Owners of roofed verandas and small restaurants want to close the open side against wind and rain, and open it again in a minute, without losing the view. They need a sliding glass wall with no upright frames between its panes.

It stands between two posts, which also end the travel, on a level floor and under a roof beam that sags under snow. People push the panels by their bare edges several times a day, and shut the wall by drawing one panel. Someone will walk into the glass, so it must break safely. Rain collecting at the floor must run off outside, by a way that is easy to clean. The wall stays outdoors all year, and a fitter must be able to lift a panel out.

The maker is a building-hardware firm with machining, welding, presswork and coating, and regular suppliers of castings, forgings, mouldings, extrusions, rubber, timber, glass and standard parts.

| Target or limit | Value |
|---|---|
| Volume | 5,000 walls a year |
| Width between posts (given) | 3,160 mm |
| Opening height (given, measured on site) | 2,180 to 2,225 mm |
| Clear passage when open | at least 2,100 mm |
| Depth, front to back | at most 90 mm |
| Height of the sill | at most 30 mm |
| Height of the head rail | at most 65 mm |
| One panel | at most 50 kg |
| Overlap of shut panels | at least 30 mm |
| Wind in service | 400 Pa |
| Beam sag, panels still free | 10 mm |
| Levelling with the panel in place | at least 3 mm |
| Hand force, one panel / three | at most 30 / 80 N |
| Speed when one panel picks up the next | 0.3 m/s |

# The design

**How many panels, and how thick the glass**

The clear passage, the depth and the panel weight settle the number of panels together. Three panels with 41 mm overlaps would each be about 1,080 mm wide. Stacked, they leave only 2,077 mm clear, and each pane weighs 56 kg. Five panels need a fifth track, which makes the rails 98 mm deep. Four panels of 820 mm pass on all three counts.

The glass stands on its foot and leans on the head rail, so wind bends it over about 2.1 m. At 400 Pa, as a simple beam, 10 mm glass bows 17 mm and 8 mm glass 34 mm, which is too slack for bare edges. At 12 mm a pane alone weighs 51 kg. I take 10 mm toughened glass, which breaks into small pieces. The pane weighs 42.7 kg and the panel about 44 kg.

**Weight on the floor, not on the beam**

Hanging the panels would keep the sill lower, but it puts 176 kg on a beam that already sags, and every sag would move the panels. So they roll on the floor and the head rail only guides them.

The head rail must hide the glass edge over a 45 mm range of openings. One stock pane height would need 20 mm of entry, 45 mm of range and 11.5 mm to lift the panel in: 76.5 mm, over the 65 mm limit. So panes are ordered for the measured opening, to the nearest 10 mm, and the rail is 58 mm high. The glass then enters it by 29.5 to 39.5 mm, with 16.5 to 26.5 mm free above.

**A 19 mm track pitch**

The pitch is a stack of thicknesses: 10 mm of glass, 2 mm of rubber and a 1.5 mm jaw on each side make a 17 mm foot profile, and 2 mm is left to the neighbour. Four tracks fit in rails 79 mm deep.

Drilled glass with clamp plates would put holes where the load is, and bonding would tie up panels while they cure. Instead an EPDM channel is squeezed between the pane and an H-shaped 6063 profile. The rubber springs the jaws apart, so they taper outside by 0.4 mm to keep the glazed width.

**Rolling on a separate bar**

A plain sliding shoe at a friction of 0.2 would take 86 N per panel, so the panels need wheels. Each panel has two carriages, and each carriage has two acetal wheels on a rocker, which shares the load evenly. A carriage is rated at 450 N, the whole panel, since a panel may stand on one end while it is set in.

The wheels' 2.5 mm deep grooves straddle a round-headed bar. At 400 Pa a carriage takes 172 N sideways against 216 N of weight. The contact climbs to about 39° on the groove's curve, which goes on to the vertical.

The bar is a loose anodised extrusion, because wheels would wear through a powder coat. It lifts out for cleaning once the panels are out. The bottom rail's three gutters drain through one notch, which passes 4.5 mm high and 24 mm wide under the bars to the front.

**Levelling from the only side in reach**

With 2 mm between profiles and glass above, a screwdriver reaches a carriage only from the panel's end. An upright jack screw or an eccentric axle can't be turned from there. So a horizontal M5 screw draws a zinc wedge over the rocker's pivot, which can only move in upright slots. The ramp is 1 in 2, and 4 mm of wedge travel each way gives 2 mm up and 2 mm down, in ten turns altogether.

The slope lets the weight push the wedge back. At a friction of 0.15 the ramp returns 0.33 of the load against 0.15 of drag on the wedge's back. At 1 in 4 it would return 0.10 and stick.

**One panel brings the next**

Neighbouring panels share the gutter between their tracks. At each end that meets a neighbour, a follower clamped in the profile hangs a 7 mm square lug into that gutter, and the lugs meet through rubber buffers at the overlap. The lug has to pass under the neighbour's skirt and over the gutter's floor at every levelling, which leaves it just over 0.5 mm at worst, before tolerances, which have to be added up.

I rate the knock at 600 N. On the arm's 9 x 3.7 mm section, 5.7 mm above the force, that gives about 68 MPa in bending. Followers are 6061-T6, stronger than the rails' alloy.

**Processes at 5,000 walls**

- Rails, profiles, followers and gasket are extruded. The rails and profiles are open sections, so their dies need no mandrel; only the follower has a closed passage and needs one. The bottom rail is too long for the mill, so its notch is drilled and broached.
- Housings and rocker plates (40,000 and 80,000 a year) are stamped from 304 strip on progressive dies, each in one thickness. The housings' strip is cold-rolled to a yield of at least 500 MPa.
- Axles and pivots are cold headed from 304 wire.
- Wedges are zinc die castings with draft and cored pockets.
- Wheels are moulded round their bearings, so there is no press fit to miss. The groove is then turned.
- End covers are moulded in ASA for the sun, plugs in TPE. Buffers are compression moulded.

Bought parts are the panes, brush strip, stainless 625 bearings, screws and nylon retaining washers.

**Order of assembly**

1. Slide the wheels on their axles between the rocker plates, and roll the axle ends over.
2. Fit screw, washer and wedge in the housing, lower it over the rocker and press in the pivot.
3. Screw two carriages into each profile. Add followers, buffers and set screws.
4. Put the gasket on the pane and drive the profile on. Fit covers and plugs.
5. On site, fix the bottom rail, drain outward, and lay in the bars. Fix the head rail with its brushes.
6. Lift each panel into its channel, swing it over its bar and lower it, back track first. Level it.

**Check against the brief**

- Volume: the tooling suits 5,000 walls, but the hours for 80,000 wheels a year aren't worked out yet.
- Width and height: 2,180 to 2,225 mm is met, with five pane heights. The rails fill all 3,160 mm and must be cut shorter, as they lengthen in heat.
- Clear passage: met, 2,337 mm, plug heads included.
- Depth, sill and head rail: met, 79, 24.5 and 58 mm.
- Panel weight: met, about 44 kg, and under 46 kg with the tallest pane.
- Overlap: met, 41 mm at the foot and 34 mm between the glass edges.
- Wind: to be tested. I estimate 160 to 210 MPa in a housing wall at 400 Pa, and 240 to 315 MPa with the usual 1.5 on wind. Soft 304 strip yields at 230, so the housings are of 304 strip cold-rolled to a yield of at least 500, which leaves room for error in the estimate. That strip springs back more, so the bends have to be tried.
- Beam sag: met, with 12.5 mm free at the tightest opening, steepest tilt and longest pane. A panel can't be lifted out there while the beam is down by more than 4 mm. The buyer must be asked whether that will do.
- Levelling: met, 4 mm at each end.
- Hand force: to be tested, since brush drag decides it.
- Pick-up at 0.3 m/s: to be tested. I estimate 180 N between buffers. At the full 600 N the edge of the lug's root may reach yield, so the lug must be made longer unless a closer sum clears it.
- Safe breakage: met by toughened glass.
- Drainage: the way out is open and can be cleaned. Its flow is to be tested.
- Keeping rain out: not shown. The 9 mm between overlapping panes and the 5 mm at the posts need seals, which the model lacks.
- Outdoor life: not shown. Wheel wear, and corrosion where stainless steel meets zinc and aluminium, need endurance tests.

**Limits and open points**

- Only weight holds the wheels down, because the panels must lift out. At mid setting they leave the bar after 5.1 mm of lift, at the highest after 3.1 mm. A rocking panel could jump off and fall on someone, so keeping the panels on their bars is missed, and the wall can't be released like this. Each panel needs a catch at the foot that hooks under a new ledge on the bottom rail until a fitter frees it. The head rail can't do this, as it must stay free for the sag. The model has neither catch nor ledge. Still to be worked out is a hook that passes the neighbours' lugs, which leave only 1.25 mm beside the rib, holds at every levelling and can be freed from the panel's end.
- There is no end stop but the posts and soft plugs, so a panel run hard into a post will rock. Deeper end buffers have to be sized against that.
- Towing works on closing only; to open, the hand gathers the panels.
- The followers' set screws face the floor, so the overlap is set before the panel goes in.
- Buffers meet up to 5.6 mm off centre when neighbours are levelled differently. At 7 mm across they may slip past, so the fitter needs a limit, still to be worked out.
- Acetal and zinc creep a little under standing weight. The adjusters take up the lost height but not the flats on the wheels, so a panel that has stood for long may roll unevenly. The flats must be measured, and the wheels redesigned if they are felt.

design.py (build123d, millimetres) builds the pieces and their assembly, and ends with product, the parts list, where each made piece names the folder of its shop programs. Its other words: bodies: what moves as one, the first standing still; joins: how the copies of a body hold; joints: a tree, each at 0 in the pose drawn; stops: copies that meet at the end of a range; loops: pins that close a linkage; couples: gears, screws, belts and cables; followers: pushed along until they touch; order: each copy with the way it comes from, and how far; show: about six seconds of the product at work; stands: false if it is held, hung or bolted down; mounted: what a wall, door or bench holds; carries: the load of its use; yearly: how many are made in a year; spec: the ratings, loads, sizes and flows of such a product; tolerances: datums, sizes and fits that matter, by piece.

FILE: design.py
"""Frameless glass sliding wall: four bottom-rolling panels on four tracks."""
from math import degrees

from build123d import *


# Wall; the building's posts close the rails' open ends, and its screws hold the rails
PANELS, PANEL_W, LENGTH, HEIGHT = 4, 820, 3160, 2190  # HEIGHT is the measured opening, 2180 to 2225
WIND, CARRIAGE_RATING, KNOCK = 400, 450, 600  # Pa in service; N on a carriage; N between two buffers
PLUG_D, PLUG_T = 12, 1.5  # the plugs' soft heads meet the posts
STEP = (LENGTH - PANEL_W - 2 * PLUG_T) / (PANELS - 1)
OVERLAP = PANEL_W - STEP
PITCH, RAIL_W, RAIL_T = 19, 79, 2
TRACKS = [(i - (PANELS - 1) / 2) * PITCH for i in range(PANELS)]
FIXINGS, FIXING_END, FIXING_D, FIXING_SINK = 5, 100, 5, 8.2  # for 4 mm countersunk screws into the building, with heads of 8
FIXING_X = [(LENGTH - 2 * FIXING_END) * (i / (FIXINGS - 1) - 0.5) for i in range(FIXINGS)]

# Bottom rail and running rails
DECK_Z, EDGE_Z, LEG_T, TOE, FIXING_T = 9.5, 6, 1.8, 4, 3.5
RIB_W, RIB_Z, CHANNEL_W, FLUTE_R, FLUTE_Z = 9.5, 20, 2.4, 0.7, 17.5
PORT_D, PORT_WALL, PORT_MOUTH = 3.5, 1.5, 1.8  # screw ports for ST4.2
RAIL_PORT, OUTER_LEG = (31, 5), 28.2
DRAIN_X, DRAIN_W, DRAIN_H, DRAIN_R, DRAIN_END = -430, 24, 11.5, 1, PITCH  # a notch through the three front ribs, down to the deck
RUNNER_R, RUNNER_FOOT, RUNNER_H, RUNNER_Z, RUNNER_PLAY = 2.2, 3.8, 10.5, 14, 0.2  # the foot bridges the drain 4.5 above the deck

# Top rail and brushes
TOP_H, HEAD_W, HEAD_H, HEAD_WEB = 58, 6, 10, 1.2
BACKING_W, BACKING_T, BRUSH_H, PILE_ROOT, PILE_TIP = 6.7, 0.8, 4.75, 2.6, 4  # standard pile strip; the glass bends the pile by a fifth
SLOT_W, SLOT_T, SLOT_MOUTH = 7.2, 1.3, 4  # T-slot for 6.7 mm backing

# Panel; heights count from the lower edge of the H-profile
PROFILE_Z, PROFILE_W, PROFILE_H = 26.5, 17, 58
SKIRT_T, JAW_T, WEB_Z, WEB_T = 1.3, 1.5, 34, 2
JAW_TAPER = 0.4  # the gasket springs the jaws apart by this much, so a glazed profile keeps its width and passes its neighbour
SEAT_Z, FLANGE_W, FLANGE_T, PORT_Z, PILOT_D = 27, 9.4, 2, 32.7, 3.1
GLASS_T, BEVEL, GLASS_STEP, DEDUCTION, GLASS_TOLERANCE = 10, 1.5, 10, 88, 1
# The panes are ordered for the opening, to the nearest step: they enter the top rail by 29 to 40, with 16 or more free to lift them in.
GLASS_H = GLASS_STEP * round(HEIGHT / GLASS_STEP) - DEDUCTION
GASKET_T, GASKET_GRIP, GASKET_FLOOR, LIP_H = 1.7, 0.2, 2, 2.5
GASKET_RIBS, GASKET_RIB_PITCH, GASKET_RIB_H = 5, 4, 0.6  # solid ribs with a lead-in; 2.3 of rubber is squeezed into a gap of 2
COVER_T, ARCH_R, ACCESS_D, ACCESS_Z, PAD_L, PAD_H = 2.5, 5, 9, 15.5, 10, 1.5
COVER_SCREW_D, COVER_SCREW_L, COVER_SCREW_HEAD = 4.2, 16, 8.4
BARB, BARB_L = 0.5, 1.8  # on plug and buffer
PROFILE_L = PANEL_W - 2 * COVER_T
GLASS_W = PROFILE_L - 2 * GLASS_TOLERANCE  # clear of the covers

# Follower: places count from the lug's face; slid along the profile, it sets overlaps of 35 to 55
FOLLOWER_L, FOLLOWER_W, FOLLOWER_Z, FOLLOWER_TOP, HOOK_PLAY, HOOK_LIFT = 50, 13.7, 5, 32.5, 0.3, 0.5
OVAL_W, OVAL_H, NOTCH_H, NOTCH_L = 10.2, 13.6, 12, 2
LUG, LUG_L, LUG_Z, KEEL_Z, ROOT_R = 7, 9, -10, 0, 5  # clear of the deck and of the neighbour's skirt at every setting of both panels
ARM_OUT, KNEE_Z, HAUNCH_Z = 9.7, 0.8, -3  # the arm takes the knocks, so it is as thick as the profiles' skirts allow outside,
ARM_IN, CHIN_Z, ELBOW_Z = 3.2, -1, -4.3  # and the running rail and its rib inside
SET_SCREW_D, SET_SCREW_PITCH, SET_SCREW_L, SET_SCREW_END, CUP_D, BORE_D = 4, 0.7, 6, 7, 2, 4.5  # at 1.2 Nm the cup points bite through the coat into the flange
SET_SCREW_X = [SET_SCREW_END - LUG_L, FOLLOWER_L - LUG_L - SET_SCREW_END]
BUFFER_D, BUFFER_T, STEM_D, STEM_L = 7, 6, 3.2, 3  # 80 Shore A
FOLLOWER_X = OVERLAP / 2 - COVER_T - BUFFER_T  # from the profile's end to the lug's face

# Carriage: places count from the pivot, with the adjusting screw toward -x
WHEEL_D, TREAD_D, WHEEL_W, GROOVE_R, WHEELBASE = 26, 21, 6.8, 2.3, 56
BORE, RING_D, BEARING_D, BEARING_W = 5, 8.5, 16, 5  # stainless bearing 625-2RS, whose seals lie between 7.5 and 13.3
WHEEL_LIP_D = 14.5  # the mould shuts on the outer ring's steel face
AXLE_Z = RUNNER_Z + RUNNER_H + TREAD_D / 2
ROCKER_T, ROCKER_H, ROCKER_W, ROCKER_HOLE, DIMPLE_D = 1.5, 13, 11, 4.1, 7.1
DIMPLE_H = (ROCKER_W - BEARING_W) / 2 - ROCKER_T
AXLE_D, AXLE_GRIP = BORE - 0.01, BEARING_W + 2 * ROCKER_T  # the seat is ground to h6 on this size: the standing inner ring slides on
TENON_D, HOLLOW_D, HOLLOW_L, RIM_D, RIM_H = 4, 2.8, 1, 6, 0.7  # the hollow ends within the rocker plate
PIVOT_D, PIVOT_L, PIVOT_CHAMFER, KNURL_D = 4, 13.8, 0.2, 4.2
SHEET, HOUSING_W, HOUSING_END, HOUSING_TAIL, HOUSING_FOOT = 1.2, 13.8, -70, 53, -7
TAB_TOP, TAB_FOOT, RELIEF = 12.5, -3, 4
SIDE_END = HOUSING_END + SHEET + 0.05
BACK_Z = PROFILE_Z + SEAT_Z - AXLE_Z
CARRIAGE_INSET = 60
CARRIAGE_X = CARRIAGE_INSET - HOUSING_END  # from the profile's end to the pivot
CARRIAGE_SCREW_X, CARRIAGE_HOLE_D = 45, 4.3
CARRIAGE_SCREW = (3.9, 9.5, 7.4, 3.2, 3.1)  # tapping screw ST3.9 x 9.5: shank, length, head, head height, point
ADJUSTER_D, ADJUSTER_PITCH, ADJUSTER_HOLE = 5, 0.8, 5.3
ADJUSTER = (ADJUSTER_D, 20, 9.5, 3.7, 0.6)  # ISO 7045 M5 x 20, with a locking patch
RETAINER_D, RETAINER_T, RETAINER_X = 10, 1, HOUSING_END + SHEET + 0.1  # a nylon washer that grips the thread, behind the end tab
RETAINER_BORE = ADJUSTER_D - 0.1
ADJUSTER_Z = PROFILE_Z + ACCESS_Z - AXLE_Z
LIFT, SLOPE = 2, 0.5  # the panel rises and sinks by LIFT on a greased ramp of 1 in 2
STROKE, PIVOT_SLOT = LIFT / SLOPE, PIVOT_D + 0.4
SLOT_TOP, SLOT_FOOT = LIFT - (PIVOT_SLOT - PIVOT_D) / 2, -LIFT - 0.4  # lowest, the pivot meets the slots' top
NUT_X = RETAINER_X + RETAINER_T + STROKE  # highest, the wedge presses the retainer on the end tab
WEDGE_W, WEDGE_WALL, WEDGE_ROOF, CHEEK_Z, GUSSET_L, DRAFT = 11, 1.7, 1.5, 9.2, 20, 1.2
NUT_L, NUT_H, WINDOW_L, WINDOW_W, RAMP_L, RAMP_W = 10, 9, 18, 8, 13, 7.6
WEDGE_TOP = BACK_Z - SHEET
WEDGE_PARTING = WEDGE_TOP - WEDGE_ROOF

UP, DOWN = (Align.CENTER, Align.MIN), (Align.CENTER, Align.MAX)
ON_Z, UNDER_Z = (Align.CENTER, Align.CENTER, Align.MIN), (Align.CENTER, Align.CENTER, Align.MAX)


def symmetric(*half):
    """The corners of an outline, from those of its right half."""
    return [*half, *[(-u, v) for u, v in reversed(half) if u]]


def runner_section():
    with BuildSketch() as section:
        Polygon(symmetric((RUNNER_FOOT / 2, 0), (RUNNER_R, RUNNER_H - RUNNER_R)), align=None)
        with Locations((0, RUNNER_H - RUNNER_R)):
            Circle(RUNNER_R)
    return section.sketch


def bottom_section():
    edge, shoulder, under = RAIL_W / 2, TRACKS[-1] + RIB_W / 2, DECK_Z - RAIL_T
    port_r, groove = PORT_D / 2 + PORT_WALL, offset(runner_section(), RUNNER_PLAY, kind=Kind.INTERSECTION, mode=Mode.PRIVATE)
    with BuildSketch() as section:
        Polygon((0, under), (shoulder - 0.5, under), (edge - LEG_T, EDGE_Z - 1), (edge - LEG_T, LEG_T), (edge - TOE, LEG_T),
                (edge - TOE, 0), (edge, 0), (edge, EDGE_Z), (shoulder, DECK_Z), (0, DECK_Z), align=None)
        with Locations((PITCH / 2, 0), (OUTER_LEG, 0)):
            Rectangle(LEG_T, DECK_Z, align=UP)
        with Locations((0, DECK_Z)):  # thicker under the fixing screws
            Rectangle(PITCH, FIXING_T, align=DOWN)
        with Locations(RAIL_PORT):
            Circle(port_r)
            Rectangle(2 * port_r, port_r, align=UP)
            Circle(PORT_D / 2, mode=Mode.SUBTRACT)
            Rectangle(PORT_MOUTH, 2 * port_r, align=DOWN, mode=Mode.SUBTRACT)
        with Locations([(y, DECK_Z) for y in TRACKS if y > 0]):
            Rectangle(RIB_W, RIB_Z - DECK_Z, align=UP)
            Rectangle(CHANNEL_W, RUNNER_Z - DECK_Z, align=UP, mode=Mode.SUBTRACT)
        fillet([v for v in section.vertices() if v.Y in (0, RIB_Z)], 0.5)
        with Locations([(y, RUNNER_Z + RUNNER_PLAY) for y in TRACKS if y > 0]):
            add(groove, mode=Mode.SUBTRACT)
        mirror(about=Plane.YZ)
        with Locations((0, FLUTE_Z)), GridLocations(PITCH, 0, PANELS - 1, 1), GridLocations(PITCH - RIB_W, 0, 2, 1):
            Circle(FLUTE_R, mode=Mode.SUBTRACT)
    return section.sketch


def top_section():
    with BuildSketch() as section:
        with GridLocations(PITCH, 0, PANELS + 1, 1):
            RectangleRounded(HEAD_W, HEAD_H, 0.6)
        with Locations((0, -HEAD_H / 2)):
            RectangleRounded(RAIL_W, TOP_H, 0.6, align=UP, mode=Mode.INTERSECT)
        with Locations((0, TOP_H - HEAD_H / 2)):
            Rectangle(RAIL_W, RAIL_T, align=DOWN)
            with GridLocations(PITCH, 0, PANELS - 1, 1):
                Rectangle(RAIL_T, TOP_H - HEAD_H / 2, align=DOWN)
            with GridLocations(RAIL_W - RAIL_T, 0, 2, 1):
                Rectangle(RAIL_T, TOP_H - HEAD_H / 2, align=DOWN)
        with Locations([(y, 0) for y in TRACKS]):
            Rectangle(PITCH - HEAD_WEB, SLOT_MOUTH, mode=Mode.SUBTRACT)
            with GridLocations(PITCH - HEAD_WEB - SLOT_T, 0, 2, 1):
                Rectangle(SLOT_T, SLOT_W, mode=Mode.SUBTRACT)
    return section.sketch


def profile_section():
    out, neck = PROFILE_W / 2, PORT_D / 2 + PORT_WALL
    with BuildSketch() as section:
        Polygon(symmetric((FLANGE_W / 2, SEAT_Z), (FLANGE_W / 2, SEAT_Z + FLANGE_T), (neck, SEAT_Z + FLANGE_T), (neck, WEB_Z),
                          (out - SKIRT_T, WEB_Z), (out - SKIRT_T, 1.5), (out - 0.6, 0), (out, 0), (out, WEB_Z + WEB_T),
                          (out - JAW_TAPER, PROFILE_H), (out - JAW_T, PROFILE_H), (out - JAW_T, WEB_Z + WEB_T)), align=None)
        fillet([v for v in section.vertices() if v.Y in (WEB_Z, PROFILE_H)], 0.5)
        with Locations((0, PORT_Z)):
            Circle(PORT_D / 2, mode=Mode.SUBTRACT)
            Rectangle(PORT_MOUTH, 2 * neck, align=UP, mode=Mode.SUBTRACT)  # open under the gasket, so the flange stays whole for the screws
    return section.sketch


def gasket_section():
    glass, top, lip = GLASS_T / 2 - GASKET_GRIP, PROFILE_H - WEB_Z - WEB_T, PROFILE_W / 2 - 0.3
    wall = glass + GASKET_T
    ribs = [(wall + out, GASKET_RIB_PITCH * (i + 1) + up) for i in range(GASKET_RIBS)
            for out, up in ((0, -1), (GASKET_RIB_H, 0), (GASKET_RIB_H, 0.6), (0, 0.6))]
    with BuildSketch() as section:
        Polygon(symmetric((wall, 0), *ribs, (wall, top), (lip, top), (lip, top + 0.5),
                          (glass + 0.7, top + LIP_H), (glass, top + LIP_H), (glass, GASKET_FLOOR)), align=None)
    return section.sketch


def follower_section():
    side, slot, neck = FOLLOWER_W / 2, FLANGE_W / 2 + HOOK_PLAY, PORT_D / 2 + PORT_WALL + HOOK_PLAY
    hook, floor = SEAT_Z + FLANGE_T, SEAT_Z - HOOK_LIFT
    near, far, top, foot = (LUG - PITCH) / 2, -(LUG + PITCH) / 2, LUG_Z + LUG / 2, LUG_Z - LUG / 2
    hooks = symmetric((side, FOLLOWER_TOP), (neck, FOLLOWER_TOP), (neck, hook), (slot, hook), (slot, floor))
    with BuildSketch() as section:
        Polygon((side, FOLLOWER_Z), *hooks, (-side, KNEE_Z), (-ARM_OUT, HAUNCH_Z), (-ARM_OUT, top), (far, top), (far, foot), (near, foot),
                (near, ELBOW_Z), (-ARM_IN, CHIN_Z), (-ARM_IN, FOLLOWER_Z), align=None)
        fillet([v for v in section.vertices() if v.Y != hook], 0.5)
        with Locations((0, ACCESS_Z - (OVAL_H - OVAL_W) / 2)):  # passage for the screwdriver
            SlotOverall(OVAL_H, OVAL_W, rotation=90, mode=Mode.SUBTRACT)
    return section.sketch


def length_of(section, length):
    """A section, cut to a length that is centred along x."""
    with BuildPart() as bar:
        with BuildSketch(Plane.YZ.offset(-length / 2)):
            add(section)
        extrude(amount=length)
    return bar.part


def make_bottom_rail():
    with BuildPart() as rail:
        add(length_of(bottom_section(), LENGTH))
        with BuildSketch(Plane.XZ.offset(-DRAIN_END)), Locations((DRAIN_X, DECK_Z)):
            RectangleRounded(DRAIN_W, DRAIN_H, DRAIN_R, align=UP)
        extrude(amount=RAIL_W, mode=Mode.SUBTRACT)  # from the last gutter to the front
        with Locations([(x, 0, DECK_Z) for x in FIXING_X]):
            CounterSinkHole(FIXING_D / 2, FIXING_SINK / 2, FIXING_T, 90)
    return rail.part


def make_running_rail():
    return length_of(runner_section(), LENGTH)


def make_top_rail():
    with BuildPart() as rail:
        add(length_of(top_section(), LENGTH))
        with Locations([Pos(x, TRACKS[1], TOP_H - HEAD_H / 2 - RAIL_T) * Rot(X=180) for x in FIXING_X]):
            CounterSinkHole(FIXING_D / 2, FIXING_SINK / 2, RAIL_T, 90)
    return rail.part


def make_brush():
    with BuildSketch() as section:
        Rectangle(BACKING_T, BACKING_W, align=(Align.MIN, Align.CENTER))
        Polygon((BACKING_T, -PILE_ROOT / 2), (BRUSH_H, -PILE_TIP / 2), (BRUSH_H, PILE_TIP / 2), (BACKING_T, PILE_ROOT / 2), align=None)
    return length_of(section.sketch, LENGTH)


def make_h_profile():
    with BuildPart() as profile:
        add(length_of(profile_section(), PROFILE_L))
        with Locations((0, 0, SEAT_Z)), GridLocations(PROFILE_L - 2 * CARRIAGE_X, 0, 2, 1), GridLocations(2 * CARRIAGE_SCREW_X, 0, 2, 1):
            Cylinder(PILOT_D / 2, WEB_Z + WEB_T - SEAT_Z, align=ON_Z, mode=Mode.SUBTRACT)
    return profile.part


def make_gasket():
    return length_of(gasket_section(), PROFILE_L)


def make_pane():
    with BuildPart() as pane:
        Box(GLASS_W, GLASS_T, GLASS_H, align=ON_Z)
        chamfer(pane.edges().filter_by(Axis.Y, reverse=True), BEVEL)
    return pane.part


def make_end_cover():
    """Lies on its back, with y up the profile."""
    with BuildPart() as cover:
        with BuildSketch():
            RectangleRounded(PROFILE_W, PROFILE_H, 0.8, align=UP)
        extrude(amount=COVER_T)
        chamfer(cover.edges().group_by(Axis.Z)[-1], 0.5)
        with Locations((0, 0, COVER_T)):
            Hole(ARCH_R)
        with Locations((0, ACCESS_Z, COVER_T)):
            Hole(ACCESS_D / 2)
        with Locations((0, PORT_Z, COVER_T)):
            CounterSinkHole(COVER_SCREW_D / 2 + 0.1, COVER_SCREW_HEAD / 2, None, 90)
        with BuildSketch():  # two pads between the skirts keep it from turning
            with Locations((0, ACCESS_Z)), GridLocations(FOLLOWER_W - SKIRT_T, 0, 2, 1):
                RectangleRounded(SKIRT_T, PAD_L, 0.4)
        extrude(amount=-PAD_H, taper=1)
    return cover.part


def barbed(head_d, head_h, stem_d, stem_l):
    """A round head on a stem that ends in a barb."""
    with BuildPart() as stud:
        Cylinder(head_d / 2, head_h, align=ON_Z)
        fillet(stud.edges().sort_by(Axis.Z)[-1], 0.6)
        Cylinder(stem_d / 2, stem_l, align=UNDER_Z)
        with Locations((0, 0, -stem_l)):
            Cone(stem_d / 2 - 0.3, stem_d / 2 + BARB, BARB_L, align=UNDER_Z)
    return stud.part


def make_plug():
    with BuildPart() as plug:
        add(barbed(PLUG_D, PLUG_T, ACCESS_D, COVER_T))
        with BuildSketch():
            Circle(ACCESS_D / 2 - PLUG_T)
        extrude(amount=-COVER_T - BARB_L, taper=-1, mode=Mode.SUBTRACT)
    return plug.part


def make_buffer():
    return barbed(BUFFER_D, BUFFER_T, STEM_D, STEM_L)


def make_follower():
    with BuildPart() as follower:
        with Locations((FOLLOWER_L / 2 - LUG_L, 0, 0)):
            add(length_of(follower_section(), FOLLOWER_L))
        with BuildSketch(Plane.XZ):
            with Locations((0, KEEL_Z)):  # the lug is left at one end only
                RectangleRounded(FOLLOWER_L, FOLLOWER_L, ROOT_R, align=(Align.MIN, Align.MAX))
            with Locations((-LUG_L, ACCESS_Z)):  # room for the plug and the cover's pads
                Rectangle(2 * NOTCH_L, NOTCH_H)
        extrude(amount=PITCH, both=True, mode=Mode.SUBTRACT)
        with Locations([(x, 0, ACCESS_Z) for x in SET_SCREW_X]):
            Cylinder(SET_SCREW_D / 2, SEAT_Z - ACCESS_Z, align=ON_Z, mode=Mode.SUBTRACT)
            Cylinder(BORE_D / 2, ACCESS_Z, align=UNDER_Z, mode=Mode.SUBTRACT)
        with Locations(Pos(-LUG_L, -PITCH / 2, LUG_Z) * Rot(Y=-90)):
            CounterBoreHole(STEM_D / 2, BORE_D / 2, LUG_L - STEM_L)
    return follower.part


def make_housing():
    """A channel, back up. The end tab lies across the ends of its sides, which take the screw's pull."""
    with BuildPart() as housing:
        with BuildSketch(Plane.YZ.offset(SIDE_END)), Locations((0, BACK_Z)):
            RectangleRounded(HOUSING_W, 4 * BACK_Z, 2 * SHEET, align=DOWN)
            offset(amount=-SHEET, mode=Mode.SUBTRACT)
        extrude(amount=HOUSING_TAIL - SIDE_END)
        split(bisect_by=Plane.XY.offset(HOUSING_FOOT))
        fillet(housing.edges().filter_by(Axis.Y).group_by(Axis.Z)[0], SHEET)
        with BuildSketch(Plane.XZ), Locations((SIDE_END, BACK_Z)):
            RectangleRounded(2 * RELIEF, 2 * RELIEF, SHEET)
        extrude(amount=HOUSING_W, both=True, mode=Mode.SUBTRACT)
        with BuildSketch(Plane.XZ):
            with BuildLine():
                FilletPolyline((SIDE_END + RELIEF, BACK_Z), (HOUSING_END, BACK_Z), (HOUSING_END, TAB_FOOT), radius=2 * SHEET)
                offset(amount=SHEET, side=Side.LEFT)
            make_face()
        extrude(amount=HOUSING_W / 2 - 2 * SHEET, both=True)
        with BuildSketch(Plane.YZ.offset(HOUSING_END)), Locations((0, TAB_FOOT)):
            RectangleRounded(HOUSING_W, TAB_TOP - TAB_FOOT, SHEET, align=UP)
        extrude(amount=SHEET)
        with Locations(Pos(HOUSING_END, 0, ADJUSTER_Z) * Rot(Y=-90)):
            Hole(ADJUSTER_HOLE / 2, SHEET)
        with Locations((0, 0, BACK_Z)), GridLocations(2 * CARRIAGE_SCREW_X, 0, 2, 1):
            Hole(CARRIAGE_HOLE_D / 2, SHEET)
        with BuildSketch(Plane.XZ):
            SlotCenterPoint((0, (SLOT_TOP + SLOT_FOOT) / 2), (0, SLOT_TOP), PIVOT_SLOT)
        extrude(amount=HOUSING_W, both=True, mode=Mode.SUBTRACT)
    return housing.part

def wedge_casting():
    """A nut and a ramp, joined by two cheeks that pass beside the wheel."""
    nut_end, foot, inside = NUT_X + NUT_L, ADJUSTER_Z - NUT_H / 2, WEDGE_W - 2 * WEDGE_WALL
    ramp, from_left = Plane((0, 0, 0), z_dir=(SLOPE, 0, 1)).offset(PIVOT_D / 2), (Align.MIN, Align.CENTER)
    with BuildPart() as wedge:
        with BuildSketch(Plane.XY.offset(WEDGE_PARTING)) as plan, Locations((NUT_X, 0)):
            RectangleRounded(RAMP_L / 2 - NUT_X, WEDGE_W, 1.3, align=from_left)
        extrude(amount=foot - WEDGE_PARTING, taper=0.8)
        extrude(plan.sketch, WEDGE_ROOF, taper=35)  # clears the housing's bends
        with BuildSketch(Plane.XZ):
            Polygon((nut_end, foot), (RAMP_L, foot), (RAMP_L, CHEEK_Z), (nut_end + GUSSET_L, CHEEK_Z), align=None)
        extrude(amount=WEDGE_W, both=True, mode=Mode.SUBTRACT)
        with BuildPart(mode=Mode.SUBTRACT) as hollow:  # room for the wheel
            with BuildSketch(Plane.XY.offset(WEDGE_PARTING)), Locations((nut_end + 2, 0)):
                RectangleRounded(-RAMP_L / 2 - nut_end - 2, inside, 0.8, align=from_left)
            extrude(amount=-BACK_Z, taper=-DRAFT)
            fillet(hollow.edges().group_by(Axis.Z)[-1], 0.4)
        with BuildSketch(Plane.XY.offset(WEDGE_PARTING)) as window, Locations((nut_end, 0)):  # for the fixing screw
            RectangleRounded(WINDOW_L, WINDOW_W, 0.8, align=from_left)
        extrude(amount=WEDGE_ROOF, taper=-DRAFT, mode=Mode.SUBTRACT)
        extrude(window.sketch, -BACK_Z, taper=-DRAFT, mode=Mode.SUBTRACT)
        with BuildPart():
            with BuildSketch(Plane.XY.offset(CHEEK_Z)):
                RectangleRounded(RAMP_L - 0.4, RAMP_W, 0.8)
            extrude(amount=-BACK_Z, taper=DRAFT)
            split(bisect_by=ramp)
        with BuildPart(mode=Mode.SUBTRACT) as pockets:  # ramp and nut are cored out, and hold grease
            with BuildSketch(Plane.XY.offset(WEDGE_TOP)):
                RectangleRounded(RAMP_L - 4, RAMP_W - 2.6, 0.9)
            extrude(amount=-WEDGE_TOP, taper=1.8)
            split(bisect_by=ramp.offset(2.5))
            with BuildSketch(Plane.XY.offset(WEDGE_TOP)), Locations((NUT_X + NUT_L / 2, 0)):
                RectangleRounded(NUT_L - 3.5, inside - 1, 1)
            extrude(amount=foot + NUT_H - WEDGE_TOP, taper=2)
            fillet([edge for floor in pockets.faces() if floor.normal_at().Z < -0.5 for edge in floor.edges()], 0.4)
    return wedge.part


def make_wedge():
    with BuildPart() as wedge:
        add(wedge_casting())
        with Locations(Pos(NUT_X, 0, ADJUSTER_Z) * Rot(Y=-90)):
            Hole(ADJUSTER_D / 2, NUT_L + 1)
    return wedge.part


def make_rocker_plate():
    """Lies on its outer face; the dimples bear on the bearings' inner rings."""
    with BuildPart() as plate:
        with BuildSketch():
            SlotCenterToCenter(WHEELBASE, ROCKER_H)
        extrude(amount=ROCKER_T)
        for z, mode in ((ROCKER_T, Mode.ADD), (0, Mode.SUBTRACT)):
            with Locations((0, 0, z)), GridLocations(WHEELBASE, 0, 2, 1):
                Cone(DIMPLE_D / 2 + DIMPLE_H, DIMPLE_D / 2, DIMPLE_H, align=ON_Z, mode=mode)
        with GridLocations(WHEELBASE / 2, 0, 3, 1):
            Hole(ROCKER_HOLE / 2)
    return plate.part


def make_axle():
    """Its shoulders space the rocker plates; only the thin, hollow ends are rolled over, so it doesn't swell in the bearing."""
    with BuildPart() as axle:
        with Locations((0, 0, AXLE_GRIP / 2)):
            Cylinder(RIM_D / 2, RIM_H, align=ON_Z)
        fillet(axle.edges().sort_by(Axis.Z)[-1], 0.4)
        Cylinder(TENON_D / 2, AXLE_GRIP / 2, align=ON_Z)
        with Locations((0, 0, AXLE_GRIP / 2 + RIM_H)):
            Hole(HOLLOW_D / 2, RIM_H + HOLLOW_L)
        mirror(about=Plane.XY)
        Cylinder(AXLE_D / 2, BEARING_W)
    return axle.part


def make_wheel():
    with BuildPart() as wheel:
        Cylinder(WHEEL_D / 2, WHEEL_W)
        with BuildSketch(Plane.XZ):
            SlotCenterPoint((WHEEL_D / 2 + GROOVE_R, 0), (TREAD_D / 2 + GROOVE_R, 0), 2 * GROOVE_R)
        revolve(axis=Axis.Z, mode=Mode.SUBTRACT)
        Cylinder(BEARING_D / 2, BEARING_W, mode=Mode.SUBTRACT)
        Hole(WHEEL_LIP_D / 2)
    return wheel.part


def make_ring(outside, bore, width):
    with BuildPart() as ring:
        Cylinder(outside / 2, width, align=ON_Z)
        Hole(bore / 2)
    return ring.part


def make_pivot():
    """Lies in both rocker plates; its knurled band is pressed into one."""
    with BuildPart() as pin:
        Cylinder(PIVOT_D / 2, PIVOT_L)
        chamfer(pin.edges().filter_by(GeomType.CIRCLE), PIVOT_CHAMFER)
        with Locations((0, 0, ROCKER_W / 2)):
            Cylinder(KNURL_D / 2, ROCKER_T, align=UNDER_Z)
    return pin.part


def make_screw(d, length, head_d, head_h, point, sunk=False):
    """A cross-recessed screw with a pan or a countersunk head."""
    head = [(d / 2, -head_h), (head_d / 2, 0), (0, 0)] if sunk else [(d / 2, 0), (head_d / 2, 0), (head_d / 2, head_h), (0, head_h)]
    with BuildPart() as screw:
        with BuildSketch(Plane.XZ) as half:
            Polygon((0, -length), (d / 2 - min(point, d / 2 - 0.4), -length), (d / 2, point - length), *head, align=None)
            if not sunk:
                fillet(half.vertices().group_by(Axis.Y)[-1].sort_by(Axis.X)[-1], head_h / 2)
        revolve(axis=Axis.Z)
        for angle in (45, -45):
            with BuildSketch(Plane.XZ.rotated((0, 0, angle))), Locations((0, head[-1][1])):
                Polygon(symmetric((d / 6, -d / 2), (d / 2, 0)), align=None)
            extrude(amount=d / 10, both=True, mode=Mode.SUBTRACT)
    return screw.part


def make_set_screw():
    with BuildPart() as screw:
        Cylinder(SET_SCREW_D / 2, SET_SCREW_L, align=UNDER_Z)
        chamfer(screw.edges().sort_by(Axis.Z)[0], (SET_SCREW_D - CUP_D) / 2)
        with Locations((0, 0, -SET_SCREW_L)):
            Cone(CUP_D / 2 - 0.1, 0, 0.5, align=ON_Z, mode=Mode.SUBTRACT)
        with BuildSketch():
            RegularPolygon(1, 6, major_radius=False)
        extrude(amount=-2.3, mode=Mode.SUBTRACT)
    return screw.part


# Places. At each end of a profile, x points into the panel.
panels = [Pos((i - (PANELS - 1) / 2) * STEP, y, PROFILE_Z) for i, y in enumerate(TRACKS)]
ends = [panel * Rot(Z=turn) * Pos(-PROFILE_L / 2, 0, 0) for panel in panels for turn in (0, 180)]
covers = [end * Rot(Z=-90) * Rot(X=90) for end in ends]
followers = [end * Pos(FOLLOWER_X, 0, 0) for end in ends[1:-1]]
carriages = [end * Pos(CARRIAGE_X, 0, AXLE_Z - PROFILE_Z) for end in ends]
axles = [carriage * Pos(side * WHEELBASE / 2, 0, 0) * Rot(X=-90) for carriage in carriages for side in (-1, 1)]
BRUSH_Z = HEIGHT - TOP_H + HEAD_H / 2

if __name__ == "__main__":
    running_rail, brush, pane, gasket, h_profile = make_running_rail(), make_brush(), make_pane(), make_gasket(), make_h_profile()
    end_cover, plug, follower, buffer = make_end_cover(), make_plug(), make_follower(), make_buffer()
    housing, wedge, rocker_plate, axle, wheel, pivot = make_housing(), make_wedge(), make_rocker_plate(), make_axle(), make_wheel(), make_pivot()
    inner_ring, outer_ring = make_ring(RING_D, BORE, BEARING_W), make_ring(BEARING_D, RING_D + 0.5, BEARING_W)
    retainer = make_ring(RETAINER_D, RETAINER_BORE, RETAINER_T)
    cover_screw = make_screw(COVER_SCREW_D, COVER_SCREW_L, COVER_SCREW_HEAD, (COVER_SCREW_HEAD - COVER_SCREW_D) / 2, 3, sunk=True)
    carriage_screw, adjusting_screw, set_screw = make_screw(*CARRIAGE_SCREW), make_screw(*ADJUSTER), make_set_screw()
    assembly = Compound(children=[
        make_bottom_rail(),  # Bottom rail-1
        *[Pos(0, y, RUNNER_Z) * running_rail for y in TRACKS],  # Running rail
        Pos(0, 0, BRUSH_Z) * make_top_rail(),  # Top rail-1
        *[Pos(0, y, BRUSH_Z) * Rot(Z=turn) * Pos(0, (HEAD_WEB - PITCH) / 2, (BACKING_W - SLOT_W) / 2) * brush for y in TRACKS for turn in (0, 180)],  # Brush
        *[p * h_profile for p in panels],  # H profile
        *[p * Pos(0, 0, WEB_Z + WEB_T) * gasket for p in panels],  # Gasket
        *[p * Pos(0, 0, WEB_Z + WEB_T + GASKET_FLOOR) * pane for p in panels],  # Pane
        *[c * end_cover for c in covers],  # End cover
        *[c * Pos(0, PORT_Z, COVER_T) * cover_screw for c in covers],  # Cover screw
        *[c * Pos(0, ACCESS_Z, COVER_T) * plug for c in covers],  # Plug
        *[f * follower for f in followers],  # Follower
        *[f * Pos(0, -PITCH / 2, LUG_Z) * Rot(Y=90) * buffer for f in followers],  # Buffer
        *[f * Pos(x, 0, SEAT_Z - SET_SCREW_L) * Rot(X=180) * set_screw for f in followers for x in SET_SCREW_X],  # Set screw
        *[c * housing for c in carriages],  # Housing
        *[c * Pos(side * CARRIAGE_SCREW_X, 0, WEDGE_TOP) * Rot(X=180) * carriage_screw for c in carriages for side in (-1, 1)],  # Carriage screw
        *[c * wedge for c in carriages],  # Wedge
        *[c * Pos(HOUSING_END, 0, ADJUSTER_Z) * Rot(Y=-90) * adjusting_screw for c in carriages],  # Adjusting screw
        *[c * Pos(RETAINER_X, 0, ADJUSTER_Z) * Rot(Y=90) * retainer for c in carriages],  # Retainer
        *[c * Rot(X=90) * pivot for c in carriages],  # Pivot
        *[c * Rot(X=turn) * Pos(0, 0, -ROCKER_W / 2) * rocker_plate for c in carriages for turn in (90, -90)],  # Rocker plate
        *[a * axle for a in axles],  # Axle
        *[a * Pos(0, 0, -BEARING_W / 2) * inner_ring for a in axles],  # Inner ring
        *[a * Pos(0, 0, -BEARING_W / 2) * outer_ring for a in axles],  # Outer ring
        *[a * wheel for a in axles],  # Wheel
    ])


# The product: copies are named by number, and carriage k is the left (even) or right (odd) one of panel k // 2.
def one(name, k):
    return f"{name}-{k + 1}"


def two(name, k):
    return [one(name, 2 * k), one(name, 2 * k + 1)]


def at(place, x=0, y=0, z=0):
    return list((place * Pos(x, y, z)).position)


def put(copies, way, travel):
    return {"put": copies, "from": way, "travel": travel}


PLUS_X, PLUS_Y, ABOVE, BELOW = [1, 0, 0], [0, 1, 0], [0, 0, 1], [0, 0, -1]
TURNS, TILT = 360 * STROKE / ADJUSTER_PITCH, degrees(2 * LIFT / (PROFILE_L - 2 * CARRIAGE_X))
bodies = {"frame": ["Bottom rail-1", "Top rail-1"]}
joins, joints, stops, loops, couples, riders = [], [], [], [], [], []
order = [{"put": ["Bottom rail-1"]}, put([one("Running rail", i) for i in range(PANELS)], ABOVE, 20),
         {"group": "head", "steps": [{"put": ["Top rail-1"]}, put([one("Brush", k) for k in range(2 * PANELS)], PLUS_X, LENGTH)]},
         put(["@head"], BELOW, TOP_H)]

for i in reversed(range(PANELS)):
    panel, profile, rail = f"panel {i + 1}", one("H profile", i), one("Running rail", i)
    bodies[panel] = [profile, one("Gasket", i), one("Pane", i)]  # the squeezed gasket holds by friction
    # Running rails and brushes lie in their grooves with play, and the building's posts keep them in endwise
    joins += [[rail, "Bottom rail-1", "rests"], *[[strip, "Top rail-1", "rests"] for strip in two("Brush", i)]]
    steps, closing = [{"put": [profile]}], []
    # Both rockers roll on the rail; the panel rests with its wedges on their pivots, so each screw lifts one end.
    # The travel ends at the posts, or where two buffers meet, and from there one panel tows the next
    left, right = f"rocker {2 * i + 1}", f"rocker {2 * i + 2}"
    travel = [-i * STEP, (PANELS - 1 - i) * STEP]
    joints += [{"name": f"slide {i + 1}", "type": "slide", "on": "frame", "moves": left, "at": at(carriages[2 * i]), "axis": PLUS_X,
                "range": travel, "lifts_off": True, "after": {f"slide {j + 1}": ((PANELS - 1) * (j < i) - j) * STEP for j in range(PANELS) if j != i}},
               {"name": f"trail {i + 1}", "type": "slide", "on": "frame", "moves": right, "at": at(carriages[2 * i + 1]), "axis": PLUS_X,
                "range": travel, "lifts_off": True},
               {"name": f"lift {i + 1}", "type": "turn-slide", "on": left, "moves": panel, "at": at(carriages[2 * i]), "axis": ABOVE,
                "about": PLUS_Y, "range": {"slide": [-LIFT, LIFT], "turn": [-TILT, TILT]}}]
    loops += [{"type": "slot", "between": [panel, right], "at": at(carriages[2 * i + 1]), "axis": PLUS_Y, "along": ABOVE}]
    riders += [{"joint": f"lift {i + 1}.slide", "between": [one("Wedge", 2 * i), one("Pivot", 2 * i)], "toward": -1},
               {"joint": f"lift {i + 1}.turn", "between": [one("Wedge", 2 * i + 1), one("Pivot", 2 * i + 1)], "toward": 1}]
    stops += [{"joint": f"lift {i + 1}.slide", "at": -LIFT, "between": [one("Pivot", 2 * i), one("Housing", 2 * i)]}]
    for k, sign in ((2 * i, 1), (2 * i + 1, -1)):
        inward, outward, plates = [sign, 0, 0], [-sign, 0, 0], two("Rocker plate", k)
        rocker, slider, screw = f"rocker {k + 1}", f"wedge {k + 1}", f"screw {k + 1}"
        bodies[panel] += [one(name, k) for name in ("Housing", "End cover", "Cover screw", "Plug")] + two("Carriage screw", k)
        bodies[rocker] = [one("Pivot", k), *plates, *two("Axle", k), *two("Inner ring", k)]
        bodies[slider], bodies[screw] = [one("Wedge", k)], [one("Adjusting screw", k), one("Retainer", k)]
        joins += [[one("Plug", k), one("End cover", k), "snap"], [one("Pivot", k), plates[1], "press"], [one("Retainer", k), one("Adjusting screw", k), "press"]]
        nut = at(carriages[k], NUT_X, 0, ADJUSTER_Z)
        # The screw's head takes the pull, and the panel's weight returns the wedge.
        # Backed off past the lowest setting, the screw meets no stop but slips through its retainer, which spares the end tab
        joints += [{"name": f"adjust {k + 1}", "type": "hinge", "on": panel, "moves": screw, "at": nut, "axis": inward, "range": [-TURNS, TURNS]},
                   {"name": f"draw {k + 1}", "type": "slide", "on": panel, "moves": slider, "at": nut, "axis": outward, "range": [-STROKE, STROKE]}]
        couples += [{"follows": f"draw {k + 1}", "drive": f"adjust {k + 1}", "ratio": ADJUSTER_PITCH / 360, "between": [one("Wedge", k), one("Adjusting screw", k)]}]
        stops += [{"joint": f"draw {k + 1}", "at": STROKE, "between": [one("Wedge", k), one("Retainer", k)]}]
        far = [0, -sign, 0]
        bogie = [{"put": plates[:1]}, put(two("Axle", k), far, 15)]
        for n in (2 * k, 2 * k + 1):
            roller = f"wheel {n + 1}"
            bodies[roller] = [one("Wheel", n), one("Outer ring", n)]
            joins += [[one("Wheel", n), one("Outer ring", n), "overmould"], *[[one("Axle", n), plate, "stake"] for plate in plates]]
            joints += [{"name": f"roll {n + 1}", "type": "hinge", "on": rocker, "moves": roller, "at": at(axles[n]), "axis": PLUS_Y}]
            bogie += [{"group": roller, "steps": [{"put": [one("Outer ring", n), one("Inner ring", n)]}, put([one("Wheel", n)], far, 15)]}, put([f"@{roller}"], far, 15)]
        bogie += [put(plates[1:], far, 15)]
        adjuster = [{"put": [one("Housing", k)]}, put([one("Adjusting screw", k)], outward, 25),
                    *[{"put": [one(name, k)], "path": [[20 * sign, 0, 0], [0, 0, -25]]} for name in ("Retainer", "Wedge")]]
        # The rocker stands on a nest, whose forked anvil rises between the wheels and backs the plate that takes the knurl;
        # the housing is lowered over it, so the force that presses the pivot in passes through neither housing nor axles.
        steps += [{"group": f"carriage {k + 1}", "steps": [
                      *bogie, {"group": f"adjuster {k + 1}", "steps": adjuster}, put([f"@adjuster {k + 1}"], ABOVE, 25), put([one("Pivot", k)], far, 20)]},
                  put([f"@carriage {k + 1}"], BELOW, 40), put(two("Carriage screw", k), BELOW, 40)]
        if 0 < k < len(ends) - 1:
            block, bumper, set_screws = one("Follower", k - 1), one("Buffer", k - 1), two("Set screw", k - 1)
            bodies[panel] += [block, bumper, *set_screws]
            joins += [[bumper, block, "snap"]]
            steps += [put([block], outward, FOLLOWER_L + 20), put([bumper], inward, 10), put(set_screws, BELOW, 30)]
        closing += [put([one(name, k)], outward, 20) for name in ("End cover", "Cover screw", "Plug")]
    steps += [{"group": f"glass {i + 1}", "steps": [{"put": [one("Pane", i)]}, put([one("Gasket", i)], BELOW, 30)]}, put([f"@glass {i + 1}"], ABOVE, 30)]
    order += [{"group": panel, "steps": steps + closing}, put([f"@{panel}"], PLUS_X, LENGTH - i * STEP)]


def slid(*steps):
    return {"move": {f"slide {i + 1}": n * STEP for i, n in enumerate(steps)}, "seconds": 1}


def made(folder, material, finish, **more):
    return {"folder": folder, "material": material, "finish": finish, **more}


ALLOY, STAINLESS, GREY = "aluminium 6063-T6", "stainless steel 304", "#cfd2d0"
product = {
    "name": "Frameless glass sliding wall",
    "yearly": 5000,
    "pieces": {
        "Bottom rail": made("bottom_rail", ALLOY, f"{GREY} paint"),
        "Running rail": made("running_rail", ALLOY, "anodised aluminium"),  # the extruder anodises the bars, so no coat step follows
        "Top rail": made("top_rail", ALLOY, f"{GREY} paint"),
        "H profile": made("h_profile", ALLOY, f"{GREY} paint"),
        "Gasket": made("gasket", "rubber EPDM", "black rubber"),
        "End cover": made("end_cover", "ASA", f"{GREY} plastic"),
        "Plug": made("plug", "TPE", f"{GREY} plastic"),
        "Follower": made("follower", "aluminium 6061-T6", "anodised aluminium"),
        "Buffer": made("buffer", "rubber EPDM", "black rubber"),
        "Housing": made("housing", f"{STAINLESS}, cold-rolled to a yield of 500 MPa", "stainless steel"),
        "Wedge": made("wedge", "zinc", "zinc", threads=[{"male": False, "d": ADJUSTER_D, "pitch": ADJUSTER_PITCH, "from": [NUT_X, 0, ADJUSTER_Z], "to": [NUT_X + NUT_L, 0, ADJUSTER_Z]}]),
        "Pivot": made("pivot", STAINLESS, "stainless steel"),
        "Rocker plate": made("rocker_plate", STAINLESS, "stainless steel"),
        "Axle": made("axle", STAINLESS, "stainless steel", set=True),
        "Wheel": made("wheel", "acetal (POM)", "black plastic"),
        "Pane": {"bought": f"toughened safety glass {GLASS_W:g} x {GLASS_H} x {GLASS_T}, edges ground to +-{GLASS_TOLERANCE}, bevelled and polished",
                 "material": "toughened glass", "finish": "clear", "grams": 42700},
        "Brush": {"bought": f"polypropylene pile brush strip {BACKING_W} x {BRUSH_H}", "material": "fabric", "finish": "black fabric", "grams": 25},  # woven pile on a stiff backing
        "Cover screw": {"bought": "countersunk tapping screw ISO 7050 ST4.2x16 A2", "material": STAINLESS, "finish": "stainless steel", "grams": 1.5,
                        "threads": [{"male": True, "d": COVER_SCREW_D, "pitch": -1.4, "from": [0, 0, -2], "to": [0, 0, -COVER_SCREW_L]}]},
        "Carriage screw": {"bought": "TAPPING 3.9x9.5", "material": STAINLESS, "finish": "stainless steel"},
        "Adjusting screw": {"bought": "pan head screw ISO 7045 M5x20 A2 with nylon locking patch", "material": STAINLESS, "finish": "stainless steel", "grams": 4.8,
                            "threads": [{"male": True, "d": ADJUSTER_D, "pitch": ADJUSTER_PITCH, "from": [0, 0, 0], "to": [0, 0, -ADJUSTER[1]]}]},
        "Retainer": {"bought": f"nylon retaining washer for captive screws M{ADJUSTER_D}, {RETAINER_D} x {RETAINER_T}", "material": "PA6", "finish": "white plastic", "grams": 0.07},
        "Set screw": {"bought": "cup point set screw ISO 4029 M4x6 A2", "material": STAINLESS, "finish": "stainless steel", "grams": 0.4,
                      "threads": [{"male": True, "d": SET_SCREW_D, "pitch": SET_SCREW_PITCH, "from": [0, 0, 0], "to": [0, 0, -SET_SCREW_L]}]},
        "Inner ring": {"bought": "BEARING 625", "material": "stainless steel 420", "finish": "stainless steel"},
        "Outer ring": {"bought": "BEARING 625", "material": "stainless steel 420", "finish": "stainless steel"},
    },
    "bodies": bodies, "joins": joins, "joints": joints, "stops": stops, "loops": loops, "couples": couples, "followers": riders, "order": order,
    "tolerances": {"Axle": {"features": [{"at": [AXLE_D / 2, 0, 0], "size": "h6", "ra": 0.8}]}},
    "carries": [{"on": ["Pane-2"], "newtons": round(WIND * PANEL_W * GLASS_H * 1e-6), "way": PLUS_Y}],  # each pane's own wind; half goes through the brushes to the top rail
    "spec": {"size": [LENGTH, RAIL_W, HEIGHT],
             "loads": [{"on": "Follower-1", "newtons": KNOCK, "way": PLUS_X, "at": at(followers[0], 0, -PITCH / 2, LUG_Z)}],
             "work": [{"drive": "adjust 1", "by": "hand", "out": "lift 1.slide", "travel": 2 * LIFT, "newtons": CARRIAGE_RATING}]},
    "stands": False, "mounted": ["Bottom rail-1", "Top rail-1"],
    # The hand gathers the panels into a stack; drawn out again, the first takes the others along by their followers.
    "show": [slid(1, 0, 0), slid(2, 1, 0), slid(3, 2, 1), slid(2, 2, 1), slid(1, 1, 1), slid(0, 0, 0)],
}
